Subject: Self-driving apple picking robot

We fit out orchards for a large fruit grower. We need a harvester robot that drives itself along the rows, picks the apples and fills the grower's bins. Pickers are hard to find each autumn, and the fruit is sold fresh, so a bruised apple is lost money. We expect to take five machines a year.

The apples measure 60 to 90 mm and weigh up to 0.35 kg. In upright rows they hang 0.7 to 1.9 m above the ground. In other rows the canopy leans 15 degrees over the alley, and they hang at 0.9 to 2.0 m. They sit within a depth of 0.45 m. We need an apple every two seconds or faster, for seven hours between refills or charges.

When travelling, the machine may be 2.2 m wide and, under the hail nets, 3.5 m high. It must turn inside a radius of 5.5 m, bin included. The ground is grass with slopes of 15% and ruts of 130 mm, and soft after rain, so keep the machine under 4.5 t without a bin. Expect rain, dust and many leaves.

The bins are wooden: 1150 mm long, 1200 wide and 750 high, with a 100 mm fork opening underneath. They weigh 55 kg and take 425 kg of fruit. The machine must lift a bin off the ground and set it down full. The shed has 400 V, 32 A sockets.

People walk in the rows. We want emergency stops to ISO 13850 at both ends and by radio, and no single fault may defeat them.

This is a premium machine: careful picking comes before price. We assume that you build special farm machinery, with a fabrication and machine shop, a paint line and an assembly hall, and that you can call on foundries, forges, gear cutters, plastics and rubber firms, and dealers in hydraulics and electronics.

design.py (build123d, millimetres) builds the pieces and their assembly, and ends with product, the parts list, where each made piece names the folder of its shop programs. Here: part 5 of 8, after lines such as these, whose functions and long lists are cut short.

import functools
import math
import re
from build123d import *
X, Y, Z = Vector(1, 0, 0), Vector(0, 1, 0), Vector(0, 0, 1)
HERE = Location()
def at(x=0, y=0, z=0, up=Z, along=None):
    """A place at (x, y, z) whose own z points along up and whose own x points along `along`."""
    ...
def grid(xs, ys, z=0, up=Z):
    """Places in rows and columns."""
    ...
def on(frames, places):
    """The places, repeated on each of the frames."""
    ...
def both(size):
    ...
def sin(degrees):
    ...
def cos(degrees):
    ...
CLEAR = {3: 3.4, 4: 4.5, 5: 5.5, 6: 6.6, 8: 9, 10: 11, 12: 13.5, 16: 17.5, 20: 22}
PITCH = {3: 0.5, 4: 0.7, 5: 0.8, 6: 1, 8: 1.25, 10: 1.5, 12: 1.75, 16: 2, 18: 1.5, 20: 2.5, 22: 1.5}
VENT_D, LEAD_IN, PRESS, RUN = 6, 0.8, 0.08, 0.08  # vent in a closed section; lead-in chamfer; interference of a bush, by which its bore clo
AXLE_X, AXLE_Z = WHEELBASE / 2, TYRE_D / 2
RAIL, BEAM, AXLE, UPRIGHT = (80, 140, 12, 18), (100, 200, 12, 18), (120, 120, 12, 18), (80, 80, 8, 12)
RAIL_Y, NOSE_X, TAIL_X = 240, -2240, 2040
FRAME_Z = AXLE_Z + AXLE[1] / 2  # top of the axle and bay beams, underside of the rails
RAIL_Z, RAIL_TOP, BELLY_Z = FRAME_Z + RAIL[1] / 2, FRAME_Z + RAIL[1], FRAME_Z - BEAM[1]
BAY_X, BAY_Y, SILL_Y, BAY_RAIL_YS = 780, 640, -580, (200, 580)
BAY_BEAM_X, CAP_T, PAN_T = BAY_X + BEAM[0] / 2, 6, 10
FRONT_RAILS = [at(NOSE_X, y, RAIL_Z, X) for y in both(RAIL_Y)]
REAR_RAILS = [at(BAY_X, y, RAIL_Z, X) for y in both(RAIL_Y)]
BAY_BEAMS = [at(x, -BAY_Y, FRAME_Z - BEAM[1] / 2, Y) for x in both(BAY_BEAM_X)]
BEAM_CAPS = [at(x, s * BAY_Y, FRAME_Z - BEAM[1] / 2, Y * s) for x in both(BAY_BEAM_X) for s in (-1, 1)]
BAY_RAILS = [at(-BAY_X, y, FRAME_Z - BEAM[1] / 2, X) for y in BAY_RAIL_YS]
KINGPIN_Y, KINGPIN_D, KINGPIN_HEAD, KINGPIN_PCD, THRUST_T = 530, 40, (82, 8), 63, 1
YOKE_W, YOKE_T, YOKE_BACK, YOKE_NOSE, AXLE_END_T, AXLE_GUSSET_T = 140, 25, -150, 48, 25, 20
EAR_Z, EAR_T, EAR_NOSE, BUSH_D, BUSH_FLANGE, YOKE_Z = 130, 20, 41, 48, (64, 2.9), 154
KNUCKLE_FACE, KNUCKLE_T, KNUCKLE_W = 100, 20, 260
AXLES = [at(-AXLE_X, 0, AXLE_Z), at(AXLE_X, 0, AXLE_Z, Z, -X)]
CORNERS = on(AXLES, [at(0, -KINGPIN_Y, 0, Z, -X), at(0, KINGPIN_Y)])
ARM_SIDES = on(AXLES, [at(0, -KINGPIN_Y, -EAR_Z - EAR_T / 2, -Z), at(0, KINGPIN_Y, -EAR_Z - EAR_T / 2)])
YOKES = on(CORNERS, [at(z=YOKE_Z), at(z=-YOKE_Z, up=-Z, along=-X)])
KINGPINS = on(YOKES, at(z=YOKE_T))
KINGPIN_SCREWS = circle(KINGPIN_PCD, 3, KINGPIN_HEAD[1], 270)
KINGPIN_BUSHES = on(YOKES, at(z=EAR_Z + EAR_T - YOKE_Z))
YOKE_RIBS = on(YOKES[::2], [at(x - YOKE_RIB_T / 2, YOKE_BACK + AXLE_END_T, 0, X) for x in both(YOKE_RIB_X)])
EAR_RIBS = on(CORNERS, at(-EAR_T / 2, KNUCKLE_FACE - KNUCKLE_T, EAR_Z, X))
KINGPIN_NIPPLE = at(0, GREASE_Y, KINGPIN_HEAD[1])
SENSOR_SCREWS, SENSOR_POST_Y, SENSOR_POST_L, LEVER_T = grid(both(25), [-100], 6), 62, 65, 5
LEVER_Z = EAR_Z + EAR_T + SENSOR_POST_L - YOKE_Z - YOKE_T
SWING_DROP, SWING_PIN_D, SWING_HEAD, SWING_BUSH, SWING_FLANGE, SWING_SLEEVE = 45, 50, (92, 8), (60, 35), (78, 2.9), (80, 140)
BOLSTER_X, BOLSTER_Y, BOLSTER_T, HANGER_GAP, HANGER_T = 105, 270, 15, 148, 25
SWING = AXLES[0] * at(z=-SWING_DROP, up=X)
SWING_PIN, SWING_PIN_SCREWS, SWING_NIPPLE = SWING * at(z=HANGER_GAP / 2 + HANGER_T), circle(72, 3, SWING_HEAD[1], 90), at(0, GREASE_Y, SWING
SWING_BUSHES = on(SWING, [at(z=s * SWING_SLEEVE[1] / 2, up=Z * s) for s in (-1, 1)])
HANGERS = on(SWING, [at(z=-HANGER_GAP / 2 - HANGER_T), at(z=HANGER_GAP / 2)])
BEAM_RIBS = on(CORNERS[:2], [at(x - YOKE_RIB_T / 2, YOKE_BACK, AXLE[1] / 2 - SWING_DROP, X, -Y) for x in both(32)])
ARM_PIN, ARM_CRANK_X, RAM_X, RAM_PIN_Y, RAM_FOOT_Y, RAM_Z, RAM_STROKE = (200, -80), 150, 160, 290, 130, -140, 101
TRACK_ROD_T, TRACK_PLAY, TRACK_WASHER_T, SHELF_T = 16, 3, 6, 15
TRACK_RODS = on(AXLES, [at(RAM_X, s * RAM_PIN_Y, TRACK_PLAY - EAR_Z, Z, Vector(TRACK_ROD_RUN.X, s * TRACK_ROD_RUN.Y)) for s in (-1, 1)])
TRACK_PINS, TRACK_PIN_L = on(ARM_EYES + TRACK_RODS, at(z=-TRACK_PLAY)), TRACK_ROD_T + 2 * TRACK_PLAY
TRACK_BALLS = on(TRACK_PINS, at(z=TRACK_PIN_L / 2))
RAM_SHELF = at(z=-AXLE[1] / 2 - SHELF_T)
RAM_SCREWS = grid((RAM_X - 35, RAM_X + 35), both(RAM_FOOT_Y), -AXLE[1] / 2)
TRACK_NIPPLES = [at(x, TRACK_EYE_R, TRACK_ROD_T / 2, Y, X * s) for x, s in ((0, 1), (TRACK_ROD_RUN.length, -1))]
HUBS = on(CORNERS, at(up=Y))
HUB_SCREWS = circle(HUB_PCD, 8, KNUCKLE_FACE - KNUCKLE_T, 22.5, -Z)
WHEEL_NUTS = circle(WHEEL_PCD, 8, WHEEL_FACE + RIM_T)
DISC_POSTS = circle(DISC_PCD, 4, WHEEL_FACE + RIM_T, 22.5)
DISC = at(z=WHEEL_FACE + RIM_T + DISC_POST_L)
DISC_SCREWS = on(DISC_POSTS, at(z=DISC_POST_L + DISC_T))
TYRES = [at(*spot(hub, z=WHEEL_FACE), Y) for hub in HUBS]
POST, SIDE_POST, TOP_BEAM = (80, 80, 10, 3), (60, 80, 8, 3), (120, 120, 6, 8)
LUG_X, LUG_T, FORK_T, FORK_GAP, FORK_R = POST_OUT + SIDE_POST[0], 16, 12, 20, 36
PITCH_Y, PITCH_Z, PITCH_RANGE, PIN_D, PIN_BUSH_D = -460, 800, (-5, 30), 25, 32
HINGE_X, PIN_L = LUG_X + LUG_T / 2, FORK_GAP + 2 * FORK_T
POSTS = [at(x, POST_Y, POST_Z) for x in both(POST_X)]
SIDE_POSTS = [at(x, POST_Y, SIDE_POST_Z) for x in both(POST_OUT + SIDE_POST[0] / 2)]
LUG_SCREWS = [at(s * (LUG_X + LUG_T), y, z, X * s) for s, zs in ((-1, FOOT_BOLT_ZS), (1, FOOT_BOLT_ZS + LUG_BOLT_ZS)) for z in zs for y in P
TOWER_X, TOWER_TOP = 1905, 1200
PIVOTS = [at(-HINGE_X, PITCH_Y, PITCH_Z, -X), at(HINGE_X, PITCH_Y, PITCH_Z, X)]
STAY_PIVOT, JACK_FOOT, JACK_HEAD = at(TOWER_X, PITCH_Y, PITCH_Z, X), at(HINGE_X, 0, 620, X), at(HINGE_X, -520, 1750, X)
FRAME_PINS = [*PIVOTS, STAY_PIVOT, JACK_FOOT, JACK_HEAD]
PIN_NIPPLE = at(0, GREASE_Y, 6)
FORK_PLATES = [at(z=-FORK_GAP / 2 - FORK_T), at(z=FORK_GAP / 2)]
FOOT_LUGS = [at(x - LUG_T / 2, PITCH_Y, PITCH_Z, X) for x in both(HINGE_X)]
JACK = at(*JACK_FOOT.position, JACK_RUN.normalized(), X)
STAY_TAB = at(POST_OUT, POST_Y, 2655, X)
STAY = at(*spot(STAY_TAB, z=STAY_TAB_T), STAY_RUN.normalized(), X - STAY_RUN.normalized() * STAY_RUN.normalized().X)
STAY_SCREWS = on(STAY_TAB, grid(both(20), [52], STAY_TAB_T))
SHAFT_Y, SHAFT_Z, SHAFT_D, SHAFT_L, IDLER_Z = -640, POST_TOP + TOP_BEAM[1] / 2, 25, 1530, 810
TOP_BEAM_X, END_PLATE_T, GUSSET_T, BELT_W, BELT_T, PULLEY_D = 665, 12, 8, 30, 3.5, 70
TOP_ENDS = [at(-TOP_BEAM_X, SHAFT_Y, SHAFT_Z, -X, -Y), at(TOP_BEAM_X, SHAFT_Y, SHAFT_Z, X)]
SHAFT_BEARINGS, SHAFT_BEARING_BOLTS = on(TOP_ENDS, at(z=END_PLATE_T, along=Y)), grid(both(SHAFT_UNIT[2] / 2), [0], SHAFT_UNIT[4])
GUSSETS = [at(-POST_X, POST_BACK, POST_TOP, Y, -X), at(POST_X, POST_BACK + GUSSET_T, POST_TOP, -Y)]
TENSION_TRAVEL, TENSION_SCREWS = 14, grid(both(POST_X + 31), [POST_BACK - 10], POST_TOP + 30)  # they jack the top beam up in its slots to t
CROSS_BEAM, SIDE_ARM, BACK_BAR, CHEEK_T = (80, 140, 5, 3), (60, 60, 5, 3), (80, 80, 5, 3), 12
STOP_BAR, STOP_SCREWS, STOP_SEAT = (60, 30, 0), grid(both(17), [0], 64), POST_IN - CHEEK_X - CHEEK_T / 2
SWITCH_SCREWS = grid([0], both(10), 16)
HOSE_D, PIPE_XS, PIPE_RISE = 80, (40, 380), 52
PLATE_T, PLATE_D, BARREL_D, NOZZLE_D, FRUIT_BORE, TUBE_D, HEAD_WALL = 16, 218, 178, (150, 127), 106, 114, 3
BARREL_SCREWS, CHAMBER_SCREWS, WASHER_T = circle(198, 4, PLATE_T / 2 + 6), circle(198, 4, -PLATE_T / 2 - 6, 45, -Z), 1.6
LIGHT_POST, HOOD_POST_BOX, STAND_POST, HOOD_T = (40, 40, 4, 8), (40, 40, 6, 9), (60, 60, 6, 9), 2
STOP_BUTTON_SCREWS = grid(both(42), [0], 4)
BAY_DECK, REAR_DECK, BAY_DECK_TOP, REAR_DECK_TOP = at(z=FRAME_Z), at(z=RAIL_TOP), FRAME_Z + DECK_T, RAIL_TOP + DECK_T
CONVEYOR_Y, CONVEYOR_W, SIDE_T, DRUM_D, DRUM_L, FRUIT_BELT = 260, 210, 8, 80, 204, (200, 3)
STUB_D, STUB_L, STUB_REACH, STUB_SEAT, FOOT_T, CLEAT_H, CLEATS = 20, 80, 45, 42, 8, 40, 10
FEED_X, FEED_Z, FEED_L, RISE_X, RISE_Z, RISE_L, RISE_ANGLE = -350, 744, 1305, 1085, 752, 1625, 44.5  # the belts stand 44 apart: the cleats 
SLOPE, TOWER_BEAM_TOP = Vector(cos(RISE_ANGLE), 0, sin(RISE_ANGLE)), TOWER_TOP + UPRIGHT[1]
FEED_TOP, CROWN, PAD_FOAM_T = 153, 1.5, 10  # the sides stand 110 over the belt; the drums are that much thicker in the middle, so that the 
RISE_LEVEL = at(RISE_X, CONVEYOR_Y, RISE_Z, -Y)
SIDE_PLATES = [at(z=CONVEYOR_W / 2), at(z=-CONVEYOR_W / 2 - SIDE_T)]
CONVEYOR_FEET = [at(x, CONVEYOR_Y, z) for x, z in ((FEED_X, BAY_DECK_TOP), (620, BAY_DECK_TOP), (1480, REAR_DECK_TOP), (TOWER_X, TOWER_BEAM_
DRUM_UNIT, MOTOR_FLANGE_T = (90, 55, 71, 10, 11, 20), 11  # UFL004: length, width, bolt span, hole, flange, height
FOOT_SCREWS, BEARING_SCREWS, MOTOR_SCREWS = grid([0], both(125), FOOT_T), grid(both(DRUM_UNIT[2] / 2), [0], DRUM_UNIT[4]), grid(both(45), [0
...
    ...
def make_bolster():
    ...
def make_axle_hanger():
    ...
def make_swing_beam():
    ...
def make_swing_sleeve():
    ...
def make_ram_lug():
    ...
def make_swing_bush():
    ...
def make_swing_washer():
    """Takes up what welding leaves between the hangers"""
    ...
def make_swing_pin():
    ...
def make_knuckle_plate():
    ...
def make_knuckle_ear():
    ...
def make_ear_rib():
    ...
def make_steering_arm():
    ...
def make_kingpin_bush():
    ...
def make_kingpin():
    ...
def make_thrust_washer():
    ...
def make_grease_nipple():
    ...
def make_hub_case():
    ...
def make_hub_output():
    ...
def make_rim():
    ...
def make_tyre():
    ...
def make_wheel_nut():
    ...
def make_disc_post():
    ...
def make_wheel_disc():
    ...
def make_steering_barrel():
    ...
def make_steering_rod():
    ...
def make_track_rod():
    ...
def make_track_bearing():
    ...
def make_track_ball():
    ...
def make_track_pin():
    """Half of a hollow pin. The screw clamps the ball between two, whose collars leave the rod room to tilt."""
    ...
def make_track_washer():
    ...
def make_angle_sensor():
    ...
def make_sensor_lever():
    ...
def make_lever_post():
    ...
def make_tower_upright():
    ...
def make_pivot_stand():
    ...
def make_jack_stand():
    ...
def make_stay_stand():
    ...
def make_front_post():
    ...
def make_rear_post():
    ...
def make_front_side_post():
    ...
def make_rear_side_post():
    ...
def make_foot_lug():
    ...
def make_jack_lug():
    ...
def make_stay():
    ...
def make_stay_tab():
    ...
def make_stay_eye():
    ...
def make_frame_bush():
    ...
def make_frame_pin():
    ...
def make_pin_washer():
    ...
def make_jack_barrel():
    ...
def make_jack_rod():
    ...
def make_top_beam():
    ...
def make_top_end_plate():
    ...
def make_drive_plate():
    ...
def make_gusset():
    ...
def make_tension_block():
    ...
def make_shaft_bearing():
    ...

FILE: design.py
@piece("Side foam")
def make_side_foam():
    with BuildPart() as part:
        block(0, SIDE_FOAM_L, DRUM_D / 2 + FRUIT_BELT[1] + 3, FEED_TOP, 0, PAD_FOAM_T, 5)
    return part.part


@piece("Rise side")
def make_rise_side():
    with BuildPart() as part:
        edge = lambda x, offset: (x, RISE_Z + (x - RISE_X) * SLOPE.Z / SLOPE.X + offset / SLOPE.X)
        legs = [corner for foot in CONVEYOR_FEET[:1:-1] for x, z in [(foot.position.X, foot.position.Z + FOOT_T)] for corner in ((*edge(x + 40, -85), 10), (x + 40, z), (x - 40, z), (*edge(x - 40, -85), 5))]
        corners = [(1008, 669, 25), (*edge(1008, 75), 20), (*edge(2222, 75), 60), (2550, edge(2222, 75)[1], 20), (2550, 1680, 10), (*edge(2250, -85), 40), *legs, (1120, 669, 30)]
        extrude(Pos(-RISE_X, -RISE_Z) * outline(*corners), SIDE_T)
        flange_holes(BEARING_FACES[2:4], BEARING_SCREWS, RISE_LEVEL * SIDE_PLATES[0])
        flange_holes(MOTOR_FACES[1], MOTOR_SCREWS, RISE_LEVEL * SIDE_PLATES[1])
        holes(6, SIDE_T, CANOPY_LEGS, RISE_LEVEL * SIDE_PLATES[0])
        holes(6, RISE_GUARD_T + SIDE_T, RISE_GUARD_SCREWS, RISE_LEVEL * SIDE_PLATES[0])
    return part.part


@piece("Rise bed")
def make_rise_bed():
    with BuildPart() as part:
        block(55, RISE_L - 55, *both(CONVEYOR_W / 2), 0, 3)
    return part.part


@piece("Rise guard")
def make_rise_guard():
    with BuildPart() as part:
        block(*RISE_GUARD, 0, RISE_GUARD_T, 15)
        holes(CLEAR[6], RISE_GUARD_T, RISE_GUARD_SCREWS, RISE_GUARDS[0])
    return part.part


@piece("Chute")
def make_chute():
    with BuildPart() as part:
        block(0, CHUTE_L, *both(CONVEYOR_W / 2), 0, 3)
    return part.part


@piece("Chute pad")
def make_chute_pad():
    with BuildPart() as part:
        block(0, CHUTE_L, *both(CONVEYOR_W / 2 - 6), 0, PAD_FOAM_T, 5)
    return part.part


@piece("Brake flap")
def make_brake_flap():
    with BuildPart() as part:
        block(0, FLAP_L, *both(CONVEYOR_W / 2 - 8), 0, FLAP_T, 8)
    return part.part


@piece("Drum")
def make_drum():
    with BuildPart() as part:
        w = DRUM_L / 2
        half = [(DRUM_D, w - 30), (DRUM_D - CROWN, w - 1), (DRUM_D - CROWN - 2, w), (0, w)]
        revolve(lathe(*[(d, -z) for d, z in half[::-1]], *half), Axis.Z)
        set_screw_holes(DRUM_D / 2)
    return part.part


@piece("Feed belt")
def make_feed_belt():
    with BuildPart() as part:
        belt_loop(DRUM_D, FEED_L, FRUIT_BELT[1], FRUIT_BELT[0])
    return part.part


@piece("Rise belt")
def make_rise_belt():
    with BuildPart() as part:
        belt_loop(DRUM_D, RISE_L, FRUIT_BELT[1], FRUIT_BELT[0])
        with Locations(*grid(both(DRUM_D / 2 + FRUIT_BELT[1] + CLEAT_H / 2 - 0.5), [RISE_L * (k + 0.5) / CLEATS for k in range(CLEATS)])):
            Box(CLEAT_H + 1, 5, FRUIT_BELT[0] - 10)
    return part.part


@piece("Flange bearing")
def make_flange_bearing():
    with BuildPart() as part:
        flange_bearing(STUB_D, *DRUM_UNIT)
    return part.part


@piece("Flange bearing ring")
def make_flange_bearing_ring():
    with BuildPart() as part:
        bearing_insert(STUB_D, DRUM_UNIT[5])
    return part.part


@piece("Stub axle")
def make_stub_axle():
    with BuildPart() as part:
        revolve(lathe((0, 0), (STUB_D - 2, 0), (STUB_D - 0.02, 1), (STUB_D - 0.02, STUB_L - 1), (STUB_D - 2, STUB_L), (0, STUB_L)), Axis.Z)
    return part.part


@piece("Gearmotor")
def make_gearmotor():
    with BuildPart() as part:
        block(*both(57), *both(30), 0, MOTOR_FLANGE_T, 20)
        block(*both(34), -36, 70, MOTOR_FLANGE_T, 84, 22)
        boss(68, 60, 215, at(0, 0, 49, Y))
        bore(STUB_D + 0.1, 0, 25)
        bore(50.1, 25, 65)
        holes(CLEAR[8], MOTOR_FLANGE_T, MOTOR_SCREWS)
    return part.part


@piece("Gearmotor shaft")
def make_gearmotor_shaft():
    with BuildPart() as part:
        boss(STUB_D - 0.02, -STUB_REACH, 26)
        boss(50, 25.05, 64.95)
        block(*both(10), STUB_D / 2 - 1.5, STUB_D, -STUB_REACH, -8, mode=Mode.SUBTRACT)  # flat for a set screw
        block(*both(PINION_KEY[2] / 2), *both(PINION_KEY[0] / 2), 0, PINION_KEY[1], PINION_KEY[0] / 2, MOTOR_KEYWAY, Mode.SUBTRACT)
    return part.part


@piece("Canopy")
def make_canopy():
    with BuildPart() as part:
        block(-190, 185, *both(CONVEYOR_W / 2 + SIDE_T + 9), 0, 6, 20)
        holes(CLEAR[6], 6, on(DOME, DOME_SCREWS), CANOPY)
        holes(12, 6, [PUCK, BEACON], CANOPY)
    return part.part


@piece("Canopy leg")
def make_canopy_leg():
    with BuildPart() as part:
        block(*both(12), -15, CANOPY.position.Z - CANOPY_BOLT_Z, 0, 6)
        bore(CLEAR[6], 0, 6)
    return part.part


@piece("Antenna")
def make_antenna():
    with BuildPart() as part:
        revolve(lathe((0, 0), (140, 0), (156, 20, 10), (146, 80, 30), (0, 80)), Axis.Z)
        holes(6, 16, DOME_SCREWS)
    return part.part


@piece("Radio puck")
def make_radio_puck():
    with BuildPart() as part:
        revolve(lathe((0, -10), (12, -10), (12, 0), (80, 0), (76, 24, 10), (0, 24)), Axis.Z)
    return part.part


@piece("Beacon")
def make_beacon():
    with BuildPart() as part:
        revolve(lathe((0, -10), (12, -10), (12, 0), (50, 0), (50, 15), (44, 15), (42, 55, 12), (0, 55)), Axis.Z)
    return part.part


@piece("Wall tray")
def make_wall_tray():
    with BuildPart() as part:
        extrude(folded(2, 2, (WALL_W / 2, -WALL_D), (WALL_W / 2, 0), (-WALL_W / 2, 0), (-WALL_W / 2, -WALL_D)), WALL_H)
    return part.part


@piece("Wall foot")
def make_wall_foot():
    with BuildPart() as part:
        block(*both(WALL_W / 2 + 8), -WALL_D, 55, 0, FOOT_T, 8)
        bore(CLEAR[8], 0, FOOT_T, WALL_SCREWS)
    return part.part


@piece("Wall cap")
def make_wall_cap():
    with BuildPart() as part:
        block(*both(WALL_W / 2 + 4), -WALL_D - 4, 4, 0, 2, 6)
    return part.part


@piece("Foam bar")
def make_foam_bar():
    with BuildPart() as part:
        block(*both(BAR[0] / 2), *both(BAR[1] / 2), 0, WALL_H - BAR_Z - 8, BAR[2])
    return part.part


@piece("Filler mast")
def make_filler_mast():
    with BuildPart() as part:
        extrude(box_section(*POST), FILLER_MAST_L)
        wall_holes(6, 64 + POST[2], on(FILLER_STOPS, STOP_SCREWS), FILLER_MAST)
        wall_holes(6, 13 + POST[2], on(FILLER_RAIL, FILLER_RAIL_BOLTS), FILLER_MAST)
        wall_holes(6, RACK_W + POST[2], on(RACK, RACK_SCREWS), FILLER_MAST)
        wall_holes(8, SIDE_T + POST[2], FILLER_SCREWS, FILLER_MAST)
    return part.part


@piece("Filler rail")
def make_filler_rail():
    with BuildPart() as part:
        guide_rail(FILLER_RAIL_L)
    return part.part


@piece("Filler block")
def make_filler_block():
    with BuildPart() as part:
        guide_block()
    return part.part


@piece("Level sensor")
def make_level_sensor():
    with BuildPart() as part:
        block(*both(22), *both(18), 0, 16, 3)
        holes(CLEAR[4], 16, SWITCH_SCREWS)
    return part.part


@piece("Rack")
def make_rack():
    with BuildPart() as part:
        block(0, RACK_TEETH * TOOTH_PITCH, MODULE - RACK_H, MODULE, 0, RACK_W)
        half = lambda y: TOOTH_PITCH / 4 + y * sin(20) / cos(20)
        gap = outline(*[(s * half(y), y) for s, y in ((-1, MODULE), (-1, -1.25 * MODULE), (1, -1.25 * MODULE), (1, MODULE))])
        extrude([Pos((k + 0.5) * TOOTH_PITCH) * gap for k in range(RACK_TEETH)], RACK_W, mode=Mode.SUBTRACT)
        holes(CLEAR[6], RACK_W, RACK_SCREWS)
    return part.part


@piece("Pinion")
def make_pinion():
    with BuildPart() as part:
        extrude(Pos(0, 0, PINION_ZS[0]) * gear_teeth(PINION_TEETH), PINION_ZS[1] - PINION_ZS[0])
        boss(40, PINION_ZS[1], -10)
        bore(STUB_D, PINION_ZS[0], -10)
        block(0, STUB_D / 2 + KEYWAY_DEPTHS[1], *both(PINION_KEY[0] / 2), PINION_ZS[0], -10, mode=Mode.SUBTRACT)
        bore(8, 0, 21, at(0, 0, -19, Y))
    return part.part


@piece("Pinion key")
def make_pinion_key():
    with BuildPart() as part:
        block(*both(PINION_KEY[2] / 2), *both(PINION_KEY[0] / 2), 0, PINION_KEY[1], PINION_KEY[0] / 2)
    return part.part


@piece("Filler side")
def make_filler_side():
    with BuildPart() as part:
        extrude(filler_disc(), SIDE_T)
        block(FILLER_MAST_X - POST[0] / 2 - FILLER_X, 0, *both(140), 0, SIDE_T, 10)
        flange_holes(BEARING_FACES[6], BEARING_SCREWS, FILLER * SIDE_PLATES[0])
        holes(4, 16 + SIDE_T, on(LEVEL_SENSOR, SWITCH_SCREWS), FILLER * SIDE_PLATES[0])
        holes(CLEAR[8], SIDE_T, FILLER_SCREWS, FILLER * SIDE_PLATES[0])
        holes(6, SIDE_T + 2, on(CURTAIN, CURTAIN_SCREWS), FILLER * SIDE_PLATES[0])
    return part.part


@piece("Filler cover")
def make_filler_cover():
    with BuildPart() as part:
        extrude(filler_disc(), SIDE_T)
        flange_holes(MOTOR_FACES[2], MOTOR_SCREWS, FILLER * SIDE_PLATES[1])
        bore(CLEAR[8], 0, SIDE_T, TIE_RODS)
        holes(6, SIDE_T + 2, on(CURTAIN, CURTAIN_SCREWS), FILLER * SIDE_PLATES[1])
    return part.part


@piece("Front shell")
def make_front_shell():
    with BuildPart() as part:
        shell(*SHELL_ARCS[0])
    return part.part


@piece("Back shell")
def make_back_shell():
    with BuildPart() as part:
        shell(*SHELL_ARCS[1])
    return part.part


@piece("Shell liner")
def make_shell_liner():
    with BuildPart() as part:
        shell(*SHELL_ARCS[1], SHELL_R - SHELL_T, PAD_FOAM_T, FRUIT_BELT[0])
    return part.part


@piece("Cross plate")
def make_cross_plate():
    """One is the filler's inlet chute; the other carries the brake flap."""
    with BuildPart() as part:
        block(0, INLET_L, *both(CONVEYOR_W / 2), 0, 3)
    return part.part


@piece("Tie rod")
def make_tie_rod():
    with BuildPart() as part:
        boss(16, 0, CONVEYOR_W)
        bore(8, 0, 18)
    return part.part


@piece("Spreader bracket")
def make_spreader_bracket():
    with BuildPart() as part:
        extrude(outline((-62, 40, 10), (-80, CONVEYOR_W / 2 + SIDE_T - FILLER_Y), (80, CONVEYOR_W / 2 + SIDE_T - FILLER_Y), (62, 40, 10)), 8)
        flange_holes(SPREADER_DRIVE, MOTOR_SCREWS, SPREADER_DRIVE * at(z=-8))
    return part.part


@piece("Wheel hub")
def make_wheel_hub():
    with BuildPart() as part:
        block(*both(WHEEL_HUB / 2), *both(WHEEL_HUB / 2), *both(DRUM_L / 2))
        set_screw_holes(WHEEL_HUB / 2)
        with Locations(*[at(z=s * (DRUM_L / 2 - STUB_SEAT - 3), up=Z * -s) for s in (-1, 1)]):
            Cone(STUB_D / 2, 0, 6, mode=Mode.SUBTRACT)  # drill points
        holes(6, SLEEVE_L + 3 + 13.5, on(VANES, VANE_SCREWS))
    return part.part


@piece("Vane")
def make_vane():
    with BuildPart() as part:
        w = FRUIT_BELT[0] / 2
        extrude(outline((-22, -72, 5), (30, -72, 10), (60, -w, 10), (VANE_L, -w, 25), (VANE_L, w, 25), (60, w, 10), (30, 72, 10), (-22, 72, 5)), VANE_T)
        holes(10.5, VANE_T + 3, VANE_SCREWS)
    return part.part


@piece("Screw sleeve")
def make_screw_sleeve():
    """Takes the screw's force, and lets the rubber be squeezed by an eighth."""
    with BuildPart() as part:
        boss(10, 0, SLEEVE_L)
        bore(6.4, 0, SLEEVE_L)
    return part.part


@piece("Vane strip")
def make_vane_strip():
    """Backs the rubber, on which the fruit lies."""
    with BuildPart() as part:
        block(-18, VANE_L - 45, *both(70), 0, 3, 6)
        bore(CLEAR[6], -20, 0, VANE_SCREWS)
    return part.part


@piece("Foam pad")
def make_foam_pad():
    """Lies on both faces of each vane, and on the far wall of the rising belt's chute."""
    with BuildPart() as part:
        block(0, FOAM_PAD_L, *both(FRUIT_BELT[0] / 2), 0, PAD_FOAM_T, 20)
    return part.part


@piece("Inlet cushion")
def make_inlet_cushion():
    """Takes the fall from the chute: 140 when filling starts, and less as the filler rises."""
    with BuildPart() as part:
        block(0, INLET_L, *both(BED_FOAM[0] / 2), 0, SOFT_FOAM_T)
    return part.part


@piece("Pocket cushion")
def make_pocket_cushion():
    with BuildPart() as part:
        extrude(outline(*CUSHION), 76, both=True)
    return part.part


@piece("Spreader hub")
def make_spreader_hub():
    with BuildPart() as part:
        top = SPREADER_HUB_L
        revolve(lathe((0, 0), (156, 0), (156, 10), (50, 10, 3), (50, top - 1), (48, top), (STUB_D, top), (STUB_D, top - 40), (0, top - 40)), Axis.Z)
        bore(8, 0, 26, at(0, 0, top - 16, Y))
        holes(6, 24, on(PADS, PAD_SCREWS))
    return part.part

@piece("Spreader pad")
def make_spreader_pad():
    with BuildPart() as part:
        extrude(outline((42, -36, 4), (SPREADER_R - 20, -150, 60), (SPREADER_R - 20, 150, 60), (42, 36, 4)), VANE_T)
        holes(10.5, 4 + VANE_T, PAD_SCREWS)
    return part.part


@piece("Pad clamp")
def make_pad_clamp():
    """Its four arms keep the soft pads from hanging."""
    with BuildPart() as part:
        extrude(clamp_cross(0), 4)
        holes(CLEAR[6], 4, on(PADS, PAD_SCREWS), at(z=-SLEEVE_L - 4))
    return part.part


@piece("Pad cushion")
def make_pad_cushion():
    """One takes the fruit on top of each pad; one underneath keeps the clamp off the fruit in the bin."""
    with BuildPart() as part:
        extrude(outline((82, -48, 4), (SPREADER_R - 20, -150, 60), (SPREADER_R - 20, 150, 60), (82, 48, 4)), PAD_FOAM_T)
    return part.part


@piece("Curtain")
def make_curtain():
    with BuildPart() as part:
        w = CONVEYOR_W / 2 + SIDE_T + 2
        extrude(folded(2, 2, (-w, 175), (-w, 0), (w, 0), (w, 175)), 560)
        extrude(at(-w, 0, 0, X) * outline((176, 350), (176, 561), (70, 561)), 2 * w, mode=Mode.SUBTRACT)
        holes(CLEAR[6], 2, CURTAIN_SCREWS)
    return part.part


@piece("Bin post")
def make_bin_post():
    with BuildPart() as part:
        extrude(box_section(*BIN_POST), BIN_POST_TOP - BIN_POST_Z)
        split(bisect_by=Plane.YZ.offset(POST[0] / 2 - RAIL_SEAT), keep=Keep.BOTTOM)
        wall_holes(6, 13 + POST[2], on(BIN_RAILS[0], BIN_RAIL_BOLTS), BIN_POSTS[0])
        wall_holes(5, 4 + POST[2], on(BIN_CAMERAS[0], BIN_CAMERA_SCREWS), BIN_POSTS[0])
        for place in BIN_POSTS:
            wall_holes(10, POST_PLATE_T + POST[2], BIN_POST_SCREWS, place)
    return part.part


@piece("Bin camera")
def make_bin_camera():
    with BuildPart() as part:
        block(-4, 0, *both(20), -52, 6)
        block(-4, 60, *both(20), 2, 6)
        block(30, 50, *both(20), 6, 45)
        block(*both(35), *both(40), *both(30), 8, BIN_CAMERA_EYE)
        boss(36, 35, 39, BIN_CAMERA_EYE * at(up=X))  # lens
        holes(CLEAR[5], 4, BIN_CAMERA_SCREWS)
    return part.part


@piece("Bin rail")
def make_bin_rail():
    with BuildPart() as part:
        guide_rail(BIN_RAIL_L)
    return part.part


@piece("Bin block")
def make_bin_block():
    with BuildPart() as part:
        guide_block()
    return part.part


@piece("Slide plate")
def make_slide_plate():
    with BuildPart() as part:
        block(*both(45), TIE_ZS[0] - 70, 1555, 0, CHEEK_T, 8)
        holes(CLEAR[6], CHEEK_T, BIN_BLOCK_SCREWS, SLIDE_PLATES[0])
    return part.part


@piece("Fork tie")
def make_fork_tie():
    with BuildPart() as part:
        extrude(box_section(*FORK_TIE), 2 * FORK_Y - FORK_UPRIGHT[1])
        bore(VENT_D, -FORK_TIE[2] - 1, 1, at(0, FORK_TIE[1] / 2, 80, Y))
    return part.part


@piece("Fork upright")
def make_fork_upright():
    with BuildPart() as part:
        extrude(box_section(*FORK_UPRIGHT), FORK_TOP - FORK_Z)
    return part.part


@piece("Fork")
def make_fork():
    with BuildPart() as part:
        extrude(box_section(*FORK), FORK_L + 10)
        mitre(FORK_L - TAPER_L / 2, 90 - FORK_TAPER, Keep.BOTTOM)
    return part.part


@piece("Fork mat")
def make_fork_mat():
    """Keeps the bin from sliding off on a slope."""
    with BuildPart() as part:
        block(0, round(FORK_X + FORK_L - TAPER_L - BIN_X) + 12, *both(20), 0, MAT_T, 5)
    return part.part


@piece("Fork brace")
def make_fork_brace():
    with BuildPart() as part:
        length = BRACE_RISE / sin(BRACE_ANGLE)
        extrude(Pos(0, 0, -40) * box_section(*LIGHT_POST), length + 80)
        mitre(0, BRACE_ANGLE, Keep.TOP)
        mitre(length, BRACE_ANGLE - 90, Keep.BOTTOM)
        bore(VENT_D, -LIGHT_POST[2] - 1, 1, at(LIGHT_POST[0] / 2, 0, 150, X))
    return part.part


@piece("Fork strut")
def make_fork_strut():
    with BuildPart() as part:
        length = (BRACE_RISE - STRUT_AT * sin(BRACE_ANGLE)) / cos(BRACE_ANGLE) - LIGHT_POST[0] / 2
        extrude(box_section(*LIGHT_POST), length + 40)
        mitre(length, -BRACE_ANGLE, Keep.BOTTOM)
        bore(VENT_D, -LIGHT_POST[2] - 1, 1, at(LIGHT_POST[0] / 2, 0, 100, X))
    return part.part


@piece("Horn")
def make_horn():
    with BuildPart() as part:
        extrude(box_section(*UPRIGHT), BIN_RAM_TOP - HORN_Z)
    return part.part


@piece("Horn plate")
def make_horn_plate():
    with BuildPart() as part:
        reach = HORN_X + UPRIGHT[0] / 2 + 10 - BIN_RAM.position.X
        extrude(outline((-32, -32, 20), (reach, -52, 8), (reach, 52, 8), (-32, 32, 20)), 25)
        bore(CLEAR[20] + 3, 0, 25)
    return part.part


@piece("Bin cylinder")
def make_bin_cylinder():
    with BuildPart() as part:
        boss(60, -430, 520)
        block(*both(42), *both(68), 0, 15, 10)
        block(-20, 20, 20, 55, 40, 120, 4)  # valve
        bore(36.1, -410, 520)
        holes(CLEAR[10], 15, BIN_RAM_SCREWS)
    return part.part


@piece("Bin cylinder rod")
def make_bin_cylinder_rod():
    with BuildPart() as part:
        top = BIN_RAM_TOP - BIN_RAM.position.Z
        boss(36, top - COUPLER_L - 955, top)
        boss(62, top - COUPLER_L + 12, top)  # the floating coupler
        bore(20, top - 30, top)
    return part.part


@piece("Bin")
def make_bin():
    with BuildPart() as part:
        l, w, board = BIN_L / 2, BIN_W / 2, (BIN_H - 100) / 4
        block(*both(l), *both(w), 100, BIN_H)
        block(*both(l - 18), *both(w - 18), 118, BIN_H, mode=Mode.SUBTRACT)
        for k in (1, 2, 3):
            block(*both(l), *both(w), 96 + k * board, 104 + k * board, mode=Mode.SUBTRACT)  # gaps between the boards
        with Locations(*grid(both(l - 18 - 30), both(w - 18 - 30), (BIN_H + 118) / 2)):
            Box(60, 60, BIN_H - 118)
        for y in (-480, 0, 480):
            block(*both(l), y - 45, y + 45, 0, 100)
    return part.part


@piece("Stop button")
def make_stop_button():
    with BuildPart() as part:
        block(*both(50), *both(15), 0, 4, 6)
        block(*both(33), *both(33), 0, 50, 12)
        revolve(lathe((0, 50), (24, 50), (24, 62), (40, 64), (40, 76, 5), (0, 76)), Axis.Z)
        holes(CLEAR[5], 4, STOP_BUTTON_SCREWS)
    return part.part


@piece("Filter base")
def make_filter_base():
    with BuildPart() as part:
        boss(FILTER_PCD + 26, 0, FOOT_T)
        holes(CLEAR[8], FOOT_T, FILTER_SCREWS)
        bore(DUMP_D, 0, FOOT_T)
        holes(5, 6 + FOOT_T, DUMP_SCREWS)
    return part.part


@piece("Dump valve")
def make_dump_valve():
    with BuildPart() as part:
        x = DUMP_HINGE.position.X
        boss(DUMP_FLANGE, -6, 0)
        boss(DUMP_D + 10, -DUMP_L, 0)
        for y in both(38):  # hinge lugs
            block(x - 10, x + 10, y - 8, y + 8, -DUMP_L - 8, -30)
        block(x - 10, x + 30, -46, 90, -38, -30)
        block(x - 20, x + 40, 88, 140, -80, -14, 8)  # actuator
        bore(DUMP_D, -DUMP_L, 0)
        bore(10.1, -46, 110, DUMP_HINGE)
        holes(CLEAR[5], 6, DUMP_SCREWS)
    return part.part


@piece("Dump flap")
def make_dump_flap():
    with BuildPart() as part:
        boss(DUMP_D + 14, -DUMP_L - 5, -DUMP_L - 0.05)
        block(DUMP_HINGE.position.X, -DUMP_D / 2 + 10, *both(29.9), -DUMP_L - 5, -DUMP_L - 0.05)
        boss(16, *both(29.9), DUMP_HINGE)
        boss(10, -45, 109.9, DUMP_HINGE)
    return part.part


@piece("Leaf hopper")
def make_leaf_hopper():
    with BuildPart() as part:
        (low, high), t = HOPPER_RS, HOPPER_T
        revolve(Plane.XZ * folded(t, HOPPER_BEND, (high, t + HOPPER_H), (low, t), (DUMP_D / 2, t)), Axis.Z)
    return part.part


@piece("Filter drum")
def make_filter_drum():
    with BuildPart() as part:
        boss(FILTER_D, 0, FILTER_H)
        bore(FILTER_D - 2 * SHELL_T, 0, FILTER_H)
    return part.part


@piece("Filter ring")
def make_filter_ring():
    with BuildPart() as part:
        boss(FILTER_D + 6, 0, RING_T)
        bore(RING_BORE, 0, RING_T)
        holes(6, FILTER_T + WASHER_T + 12, LID_SCREWS, at(z=-RING_T - WASHER_T))  # blind, so that no air passes the gasket
    return part.part


@piece("Lid gasket")
def make_lid_gasket():
    """The washers in its holes let it be squeezed by a fifth."""
    with BuildPart() as part:
        boss(FILTER_D + 6, 0, GASKET_T)
        bore(RING_BORE, 0, GASKET_T)
        holes(13, FILTER_T, LID_SCREWS)
    return part.part


@piece("Lid washer")
def make_lid_washer():
    with BuildPart() as part:
        boss(12, 0, WASHER_T)
        bore(6.4, 0, WASHER_T)
    return part.part


@piece("Filter lid")
def make_filter_lid():
    with BuildPart() as part:
        boss(FILTER_D + 6, 0, FILTER_T)
        holes(DUCT[0] - 2 * DUCT[1] + 1, FILTER_T, SPIGOTS)
        block(*both(DUCT[0] / 2), *both(BRIDGE_W / 2), -FILTER_T, 0, place=SPIGOTS[1])
        holes(CLEAR[6], FILTER_T, LID_SCREWS + SPIGOTS[1:])
    return part.part


@piece("Spigot")
def make_spigot():
    with BuildPart() as part:
        pipe(SPIGOT_L)
    return part.part


@piece("Leaf filter")
def make_leaf_filter():
    """Its gasket is drawn as the rod squeezes it, from 5 to 4."""
    with BuildPart() as part:
        d, (wide, deep) = DUCT[0] - 2 * DUCT[1], CARTRIDGE
        revolve(lathe((CLEAR[6], -deep), (wide, -deep), (wide, -4), (wide - 20, -4), (wide - 20, 0), (d + 10, 0), (d + 10, -4), (d, -4), (d, CARTRIDGE_CAP - deep), (CLEAR[6], CARTRIDGE_CAP - deep)), Axis.Z)
    return part.part


@piece("Filter rod")
def make_filter_rod():
    with BuildPart() as part:
        length = CARTRIDGE[1] - CARTRIDGE_CAP
        boss(14, -length, 0)
        bore(6, -16, 0)
        bore(6, -length, 16 - length)
    return part.part


@piece("Coupler")
def make_coupler():
    with BuildPart() as part:
        boss(DUCT[0] + 14, *both(32))
        bore(DUCT[0], *both(32))
    return part.part


@piece("Hose clip")
def make_hose_clip():
    with BuildPart() as part:
        boss(DUCT[0] + 15.4, *both(6))
        block(-DUCT[0] / 2 - 16, -DUCT[0] / 2 - 6, *both(11), *both(6), 3)
        bore(DUCT[0] + 14, *both(6))
    return part.part


@piece("Riser pipe")
def make_riser_pipe():
    with BuildPart() as part:
        pipe(SUCTION_RUNS[0])
    return part.part


@piece("Slant pipe")
def make_slant_pipe():
    with BuildPart() as part:
        pipe(SUCTION_RUNS[1])
    return part.part


@piece("Short pipe")
def make_short_pipe():
    with BuildPart() as part:
        pipe(SUCTION_RUNS[2])
    return part.part


@piece("Reducing sleeve")
def make_reducing_sleeve():
    """The suction hose goes over its tail."""
    with BuildPart() as part:
        d, inner = DUCT[0] - 2 * DUCT[1] - 0.1, HOSE_D - 2 * HEAD_WALL
        revolve(lathe((d - 6, -30), (d, -30), (d, 0), (DUCT[0], 0), (DUCT[0], 4), (HOSE_D, 4), (HOSE_D, HOSE_TAIL), (inner, HOSE_TAIL), (inner, 0)), Axis.Z)
    return part.part


@piece("Drop pipe")
def make_drop_pipe():
    with BuildPart() as part:
        pipe(SUCTION_RUNS[3])
    return part.part


@piece("Duct post")
def make_duct_post():
    with BuildPart() as part:
        extrude(box_section(*HOOD_POST_BOX), round(DUCT_CLIPS[0].position.Z) + 20 - REAR_DECK_TOP)
        wall_holes(8, HOOD_POST_BOX[2], DUCT_CLIPS, DUCT_POST)
    return part.part


@piece("Duct clip")
def make_duct_clip():
    with BuildPart() as part:
        boss(DUCT[0] + 8, *both(12), at(0, 0, DUCT_CLIP_RISE, Y))
        boss(20, 0, 11)
        boss(8, -10, 0)
        bore(DUCT[0], *both(12), at(0, 0, DUCT_CLIP_RISE, Y))
    return part.part


@piece("Outlet pipe")
def make_outlet_pipe():
    with BuildPart() as part:
        pipe(OUTLET_RUNS[0])
    return part.part


@piece("Blower pipe")
def make_blower_pipe():
    with BuildPart() as part:
        pipe(OUTLET_RUNS[1])
    return part.part


@piece("Half elbow")
def make_half_elbow():
    with BuildPart() as part:
        elbow(45)
    return part.part


@piece("Elbow")
def make_elbow():
    with BuildPart() as part:
        elbow(90)
    return part.part


@piece("Blower")
def make_blower():
    with BuildPart() as part:
        inlet = BLOWER.inverse() * BLOWER_INLET
        block(*both(170), -75, 118, 0, 12, 12)
        block(*both(105), 12, 305, *both(125), 90, at(up=X))
        block(*both(70), *both(122), 295, 315, 10)
        boss(190, -215, -125, at(0, 0, 170, X))  # gear case
        boss(120, -330, -215, at(0, 0, 170, X))  # hydraulic motor
        boss(DUCT[0], 0, 40, inlet)
        boss(DUCT[0] + 20, 40, 92, inlet)
        bore(DUCT[0] - 2 * DUCT[1], 0, 82, inlet)
        bore(90, 270, 315)
        holes(CLEAR[10], 12, BLOWER_SCREWS)
        holes(8, 24, on(at(z=315), SILENCER_SCREWS))
    return part.part


@piece("Silencer")
def make_silencer():
    with BuildPart() as part:
        block(*both(70), *both(122), 0, 8, 10)
        boss(110, 8, 40)
        revolve(at(0, 0, 112, X) * lathe((0, -300), (190, -300, 25), (190, 170, 25), (90, 170), (90, 215), (80, 215), (80, 120), (0, 120)), Axis((0, 0, 112), X))
        bore(90, 0, 30)
        holes(CLEAR[8], 8, SILENCER_SCREWS)
    return part.part


@piece("Oil tank")
def make_oil_tank():
    with BuildPart() as part:
        block(*both(160), -110, 170, 0, 6, 10)
        block(*both(130), *both(185), 6, 430, 20)
        boss(70, 430, 465, at(-50, 80))
        boss(90, 430, 450, at(50, 60))
        holes(CLEAR[8], 6, OIL_TANK_SCREWS)
    return part.part


@piece("Rear module")
def make_rear_module():
    with BuildPart() as part:
        block(*both(138), *both(20), 0, 8, 8)
        block(*both(110), *both(60), 0, 60, 8)
        holes(CLEAR[8], 8, REAR_MODULE_SCREWS)
    return part.part


@piece("Plinth")
def make_plinth():
    with BuildPart() as part:
        w, top = PLINTH_W / 2 - PLINTH_T, PLINTH_H - PLINTH_T
        extrude(at(0, CABINET_D / 2, 0, -Y) * folded(PLINTH_T, PLINTH_T, (-w - 48, 0), (-w, 0), (-w, top), (w, top), (w, 0), (w + 48, 0)), CABINET_D)
        block(*CABLE_SLOT, PLINTH_H - 10, PLINTH_H, 15, mode=Mode.SUBTRACT)
        holes(CLEAR[8], PLINTH_T, DECK_SCREWS, PLINTH)
        holes(6, FLOOR_T + PLINTH_T, on(CABINET, CABINET_SCREWS), PLINTH)
    return part.part


@piece("Cabinet shell")
def make_cabinet_shell():
    with BuildPart() as part:
        w, d = CABINET_W / 2, CABINET_D / 2
        extrude(folded(CABINET_T, 2, (CABINET_LIP - w, d), (-w, d), (-w, -d), (w, -d), (w, d), (w - CABINET_LIP, d)), CABINET_H)
        holes(6.4, 2 * CABINET_T + SEAL_GAP, DOOR_SCREWS)
        holes(CLEAR[5], CABINET_T, on(CONTACTOR_BOX, SIDE_BOX_SCREWS), CABINET)
    return part.part


@piece("Cabinet lintel")
def make_cabinet_lintel():
    with BuildPart() as part:
        block(*both(OPENING[0]), *both(CABINET_LIP / 2), 0, CABINET_T)
    return part.part


@piece("Door seal")
def make_door_seal():
    """Runs inside the screws, whose spacers let it be squeezed by a third."""
    with BuildPart() as part:
        block(*both(OPENING[0] + SEAL_W), *both(OPENING[1] + SEAL_W), 0, SEAL_T, 8)
        block(*both(OPENING[0]), *both(OPENING[1]), 0, SEAL_T, 2, mode=Mode.SUBTRACT)
    return part.part


@piece("Door spacer")
def make_door_spacer():
    with BuildPart() as part:
        boss(10, 0, SEAL_GAP)
        bore(5.3, 0, SEAL_GAP)
    return part.part


@piece("Earth stud")
def make_earth_stud():
    with BuildPart() as part:
        boss(12, 0, 2)
        hexagon(10, 2, 12)
        boss(6, 12, 16)
    return part.part


@piece("Cabinet floor")
def make_cabinet_floor():
    with BuildPart() as part:
        block(*both(CABINET_W / 2), *both(CABINET_D / 2), 0, FLOOR_T, 4)
        block(*CABLE_SLOT, 0, FLOOR_T, 15, mode=Mode.SUBTRACT)
        bore(CLEAR[6], 0, FLOOR_T, CABINET_SCREWS)
        holes(5, 5 + FLOOR_T, CABLE_ENTRY_SCREWS, at(z=-FLOOR_T))
    return part.part


@piece("Cable entry")
def make_cable_entry():
    with BuildPart() as part:
        block(*both(166), -12, 72, 0, 5, 8)
        for y in (SLOT_Y, BACK_SLOT_Y):
            block(-140, 146, *both(11), 0, 5, 10, at(0, y - PLINTH.position.Y), Mode.SUBTRACT)
        holes(CLEAR[5], 5, CABLE_ENTRY_SCREWS)
    return part.part


@piece("Cabinet roof")
def make_cabinet_roof():
    with BuildPart() as part:
        block(*both(CABINET_W / 2 + 4), *both(CABINET_D / 2 + 10), 0, CABINET_T, 8)
    return part.part


@piece("Mounting plate")
def make_mounting_plate():
    with BuildPart() as part:
        w = CABINET_W / 2 - 20
        extrude(at(0, 330, 0, -Y) * folded(GEAR_PLATE_T, GEAR_PLATE_T, (w, -20), (w, 0), (-w, 0), (-w, -20)), 660)
        holes(4, 3 + GEAR_PLATE_T, GEAR_SCREWS)
        holes(3, GEAR_PLATE_T, on(BOARD, BOARD_HOLES))
    return part.part


@piece("Door nut")
def make_door_nut():
    with BuildPart() as part:
        revolve(lathe((5, -1.4), (6.44, -1.4), (6.44, 0), (8.7, 0), (8.7, 3), (6.6, 3), (6.6, 8.5), (0, 8.5), (0, 7.5), (5, 7.5)), Axis.Z)
    return part.part


@piece("Cabinet door")
def make_cabinet_door():
    with BuildPart() as part:
        block(*both(CABINET_W / 2 - 3), *both(CABINET_H / 2 - 3), 0, CABINET_T, 6)
        bore(120, 0, CABINET_T, grid([0], both(130)))  # air to and from the cooler
        holes(CLEAR[5], CABINET_T, DOOR_SCREWS, CABINET_DOOR)
        holes(CLEAR[5], CABINET_T, on(COOLER, COOLER_SCREWS), CABINET * CABINET_DOOR)
    return part.part


@piece("Cooler")
def make_cooler():
    with BuildPart() as part:
        block(*both(COOLER_SIZE[0]), *both(COOLER_SIZE[1]), 0, 60, 10)
        block(*both(COOLER_SIZE[0] - 3), *both(COOLER_SIZE[1] - 3), -SEAL_GAP, 0, 7)  # its gasket as squeezed, round the air holes and the screws
        block(*both(COOLER_SIZE[0] - 35), *both(COOLER_SIZE[1] - 35), -SEAL_GAP, 0, 5, mode=Mode.SUBTRACT)
        bore(116, 0, 30, grid([0], both(130)))
        for k in range(12):
            block(*both(110), -200 + 35 * k, -185 + 35 * k, 54, 60, mode=Mode.SUBTRACT)
        holes(5, 14, COOLER_SCREWS)
    return part.part


@piece("Servo drive")
def make_servo_drive():
    with BuildPart() as part:
        plate_device(76, GEAR_HEIGHTS[0][1], 170)
    return part.part


@piece("Computer")
def make_computer():
    with BuildPart() as part:
        plate_device(210, GEAR_HEIGHTS[1][1], 130)
    return part.part


@piece("Motion controller")
def make_motion_controller():
    with BuildPart() as part:
        plate_device(100, GEAR_HEIGHTS[1][1], 90)
    return part.part


@piece("Safety controller")
def make_safety_controller():
    with BuildPart() as part:
        plate_device(70, GEAR_HEIGHTS[2][1], 100)
    return part.part


@piece("Contactor")
def make_contactor():
    with BuildPart() as part:
        plate_device(90, GEAR_HEIGHTS[2][1], 100)
    return part.part


@piece("Contactor box")
def make_contactor_box():
    """The fuses lie in its lower half, the motor contactors in its upper one."""
    with BuildPart() as part:
        w, h, d = SIDE_BOX
        block(*both(w), *both(h), 0, d - 15, 10)
        block(*both(w + 2), *both(h + 2), d - 15, d, 12)
        holes(5, 14, SIDE_BOX_SCREWS)
    return part.part


@piece("Board post")
def make_board_post():
    with BuildPart() as part:
        hexagon(5.5, 0, BOARD_POST_H)
        boss(3, -5, 0)
        bore(3, BOARD_POST_H - 7, BOARD_POST_H)
    return part.part


@piece("Stop board")
def make_stop_board():
    """Switches the contactors, the enable and brake valves, the engine and the vacuum vent through two relays in series, one for each stop channel."""
    with BuildPart() as part:
        block(*both(BOARD_SIZE[0] / 2), *both(BOARD_SIZE[1] / 2), 0, BOARD_T)
        bore(3.2, 0, BOARD_T, BOARD_HOLES)
    return part.part


@piece("Battery")
def make_battery():
    with BuildPart() as part:
        block(*both(260), *both(50), 0, 4, 8)
        block(*both(230), *both(78), 0, 230, 12)
        boss(22, 230, 250, grid([-190], both(40)))
        bore(CLEAR[8], 0, 4, grid(both(245), [0]))
    return part.part


@piece("Valve block")
def make_valve_block():
    with BuildPart() as part:
        block(*both(190), *both(40), 0, 4, 8)
        block(*both(160), *both(60), 0, 110, 4)
        boss(38, 110, 175, grid([-125 + 50 * k for k in range(6)], [20]))
        bore(CLEAR[8], 0, 4, grid(both(175), [0]))
        holes(8, 55 + 20, on(ENABLE_VALVE, ENABLE_SCREWS), VALVE_BLOCK)
    return part.part


@piece("Enable valve")
def make_enable_valve():
    """Two seat valves in series shut the pumps off from wheels, steering, blower and bin lift, and let the oil go to tank, unless both coils are live."""
    with BuildPart() as part:
        block(*both(70), *both(45), 0, 55, 4)
        boss(38, 45, 105, [at(x, 0, 28, -Y) for x in both(25)])  # coils
        holes(CLEAR[8], 55, ENABLE_SCREWS)
    return part.part


def made(folder, material, finish, **more):
    return {"folder": folder, "material": material, "finish": finish, **more}


def bought(name, grams, finish, **more):
    return {"bought": name, "grams": grams, "finish": finish, **more}


def threads(part, *sizes, male=False, pitch=None):
    """The threads of a piece: its round faces of these diameters."""
    found = []
    for face in part.faces().filter_by(GeomType.CYLINDER):
        size = next((d for d in sizes if abs(2 * (face.radius or 0) - d) < 1e-3), None)
        if size and face.is_circular_convex == male:
            axis = face.axis_of_rotation
            along = [(Vector(v) - axis.position).dot(axis.direction) for v in face.vertices()]
            ends = [axis.position + axis.direction * s for s in (max(along), min(along))]
            found.append({"male": male, "d": size, "pitch": pitch or PITCH[size], "from": ends[0], "to": ends[1]})
    return found


if __name__ == "__main__":
    assembly = Compound(children=[
        *[place * make_front_rail() for place in FRONT_RAILS],  # Front rail
        *[place * make_rear_rail() for place in REAR_RAILS],  # Rear rail
        *[place * make_bay_beam() for place in BAY_BEAMS],  # Bay beam
        *[place * make_beam_cap() for place in BEAM_CAPS],  # Beam cap
        at(-BAY_X, SILL_Y, BELLY_Z + RAIL[1] / 2, X) * make_sill(),  # Sill-1
        *[place * make_bay_rail() for place in BAY_RAILS],  # Bay rail
        at(z=BELLY_Z - PAN_T) * make_belly_pan(),  # Belly pan-1
        AXLES[1] * at(0, -KINGPIN_Y - YOKE_BACK, 0, Y) * make_axle_beam(),  # Axle beam-1
        *[place * make_axle_end() for place in on(CORNERS, at(0, YOKE_BACK, 0, Y))],  # Axle end
        *[place * make_axle_gusset() for place in on(CORNERS[2:], at(-AXLE_GUSSET_T / 2, YOKE_BACK, AXLE[1] / 2, X))],  # Axle gusset
        *[place * make_yoke_plate() for place in YOKES],  # Yoke plate
        *[place * make_yoke_rib() for place in YOKE_RIBS + BEAM_RIBS],  # Yoke rib
        AXLES[1] * RAM_SHELF * make_ram_shelf(),  # Ram shelf-1
        at(-AXLE_X, 0, FRAME_Z - BOLSTER_T) * make_bolster(),  # Bolster-1
        *[place * make_axle_hanger() for place in HANGERS],  # Axle hanger
        AXLES[0] * at(0, -KINGPIN_Y - YOKE_BACK, -SWING_DROP, Y) * make_swing_beam(),  # Swing beam-1
        SWING * at(z=-SWING_SLEEVE[1] / 2) * make_swing_sleeve(),  # Swing sleeve-1
        *[place * make_ram_lug() for place in on(AXLES[0] * RAM_SHELF, [at(0, -RAM_FOOT_Y, SHELF_T, -Z), at(0, RAM_FOOT_Y)])],  # Ram lug
        *[place * make_swing_bush() for place in SWING_BUSHES],  # Swing bush
        *[place * make_swing_washer() for place in on(SWING_BUSHES, at(z=SWING_FLANGE[1]))],  # Swing washer
        SWING_PIN * make_swing_pin(),  # Swing pin-1
        *[place * make_knuckle_plate() for place in on(HUBS, at(z=KNUCKLE_FACE - KNUCKLE_T))],  # Knuckle plate

        *[place * make_knuckle_ear() for place in on(CORNERS, at(z=EAR_Z))],  # Knuckle ear
        *[place * make_ear_rib() for place in EAR_RIBS],  # Ear rib
        *[place * make_steering_arm() for place in on(ARM_SIDES, at(z=-EAR_T / 2))],  # Steering arm
        *[place * make_kingpin_bush() for place in KINGPIN_BUSHES],  # Kingpin bush
        *[place * make_kingpin() for place in KINGPINS],  # Kingpin
        *[place * make_thrust_washer() for place in on(KINGPIN_BUSHES, at(z=BUSH_FLANGE[1]))],  # Thrust washer
        *[place * make_grease_nipple() for place in on(KINGPINS, KINGPIN_NIPPLE) + on(TRACK_RODS, TRACK_NIPPLES) + on(on(FRAME_PINS, at(z=PIN_L / 2)), PIN_NIPPLE) + [SWING_PIN * SWING_NIPPLE]],  # Grease nipple
        *[place * fastener("Kingpin screw") for place in on(KINGPINS, KINGPIN_SCREWS) + on(SWING_PIN, SWING_PIN_SCREWS)],  # Kingpin screw
        *[place * make_hub_case() for place in HUBS],  # Hub case
        *[place * make_hub_output() for place in HUBS],  # Hub output
        *[place * fastener("Hub screw") for place in on(HUBS, HUB_SCREWS)],  # Hub screw
        *[place * make_rim() for place in HUBS],  # Rim
        *[place * make_tyre() for place in TYRES],  # Tyre
        *[place * make_wheel_nut() for place in on(HUBS, WHEEL_NUTS)],  # Wheel nut
        *[place * make_disc_post() for place in on(HUBS, DISC_POSTS)],  # Disc post
        *[place * make_wheel_disc() for place in on(HUBS, DISC)],  # Wheel disc
        *[place * fastener("Disc screw") for place in on(HUBS, DISC_SCREWS)],  # Disc screw
        *[place * make_steering_barrel() for place in AXLES],  # Steering barrel
        *[place * make_steering_rod() for place in AXLES],  # Steering rod
        *[place * fastener("Ram screw") for place in on(AXLES, RAM_SCREWS)],  # Ram screw
        *[place * make_track_rod() for place in TRACK_RODS],  # Track rod
        *[place * make_track_bearing() for place in TRACK_BALLS],  # Track bearing
        *[place * make_track_ball() for place in TRACK_BALLS],  # Track ball
        *[place * make_track_pin() for place in on(TRACK_PINS, [HERE, at(z=TRACK_PIN_L, up=-Z)])],  # Track pin
        *[place * make_track_washer() for place in on(TRACK_PINS, at(z=TRACK_PIN_L))],  # Track washer
        *[place * fastener("Track screw") for place in on(TRACK_PINS, at(z=TRACK_PIN_L + TRACK_WASHER_T))],  # Track screw
        *[place * make_angle_sensor() for place in KINGPINS[::2]],  # Angle sensor
        *[place * make_sensor_lever() for place in KINGPINS[::2]],  # Sensor lever
        *[place * make_lever_post() for place in on(CORNERS, at(0, SENSOR_POST_Y, EAR_Z + EAR_T))],  # Lever post
        *[place * fastener("Lever screw") for place in on(KINGPINS[::2], at(0, SENSOR_POST_Y, LEVER_Z + LEVER_T))],  # Lever screw
        *[place * make_tower_upright() for place in grid([TOWER_X], both(RAIL_Y), RAIL_TOP)],  # Tower upright
        *[place * make_pivot_stand() for place in on([at(x, PITCH_Y, PITCH_Z, X) for x in both(HINGE_X)], FORK_PLATES)],  # Pivot stand
        *[place * make_jack_stand() for place in on(JACK_FOOT, FORK_PLATES)],  # Jack stand
        *[place * make_stay_stand() for place in on(STAY_PIVOT * Rot(0, 0, 90), FORK_PLATES)],  # Stay stand
        POSTS[0] * make_front_post(),  # Front post-1
        POSTS[1] * make_rear_post(),  # Rear post-1
        SIDE_POSTS[0] * make_front_side_post(),  # Front side post-1
        SIDE_POSTS[1] * make_rear_side_post(),  # Rear side post-1
        *[place * make_foot_lug() for place in FOOT_LUGS],  # Foot lug
        JACK_HEAD * at(z=-LUG_T / 2) * make_jack_lug(),  # Jack lug-1
        *[place * fastener("Lug screw") for place in LUG_SCREWS],  # Lug screw
        STAY * make_stay(),  # Stay-1
        STAY_TAB * make_stay_tab(),  # Stay tab-1
        STAY_PIVOT * at(z=-LUG_T / 2) * make_stay_eye(),  # Stay eye-1
        *[place * fastener("Stay screw") for place in STAY_SCREWS],  # Stay screw
        *[place * make_frame_bush() for place in on([*PIVOTS, STAY_PIVOT, JACK_HEAD], at(z=0.5 - FORK_GAP / 2))],  # Frame bush
        *[place * make_frame_pin() for place in on(FRAME_PINS, at(z=PIN_L / 2))],  # Frame pin
        *[place * make_pin_washer() for place in on(FRAME_PINS, at(z=-PIN_L / 2, up=-Z))],  # Pin washer
        JACK * make_jack_barrel(),  # Jack barrel-1
        JACK * make_jack_rod(),  # Jack rod-1
        at(-TOP_BEAM_X, SHAFT_Y, SHAFT_Z, X) * make_top_beam(),  # Top beam-1
        TOP_ENDS[0] * make_top_end_plate(),  # Top end plate-1
        TOP_ENDS[1] * make_drive_plate(),  # Drive plate-1
        *[place * make_gusset() for place in GUSSETS],  # Gusset
        *[place * make_tension_block() for place in on(TENSION_SCREWS, at(z=-22))],  # Tension block
        *[place * fastener("Tension screw") for place in TENSION_SCREWS],  # Tension screw
        *[place * make_shaft_bearing() for place in SHAFT_BEARINGS],  # Shaft bearing
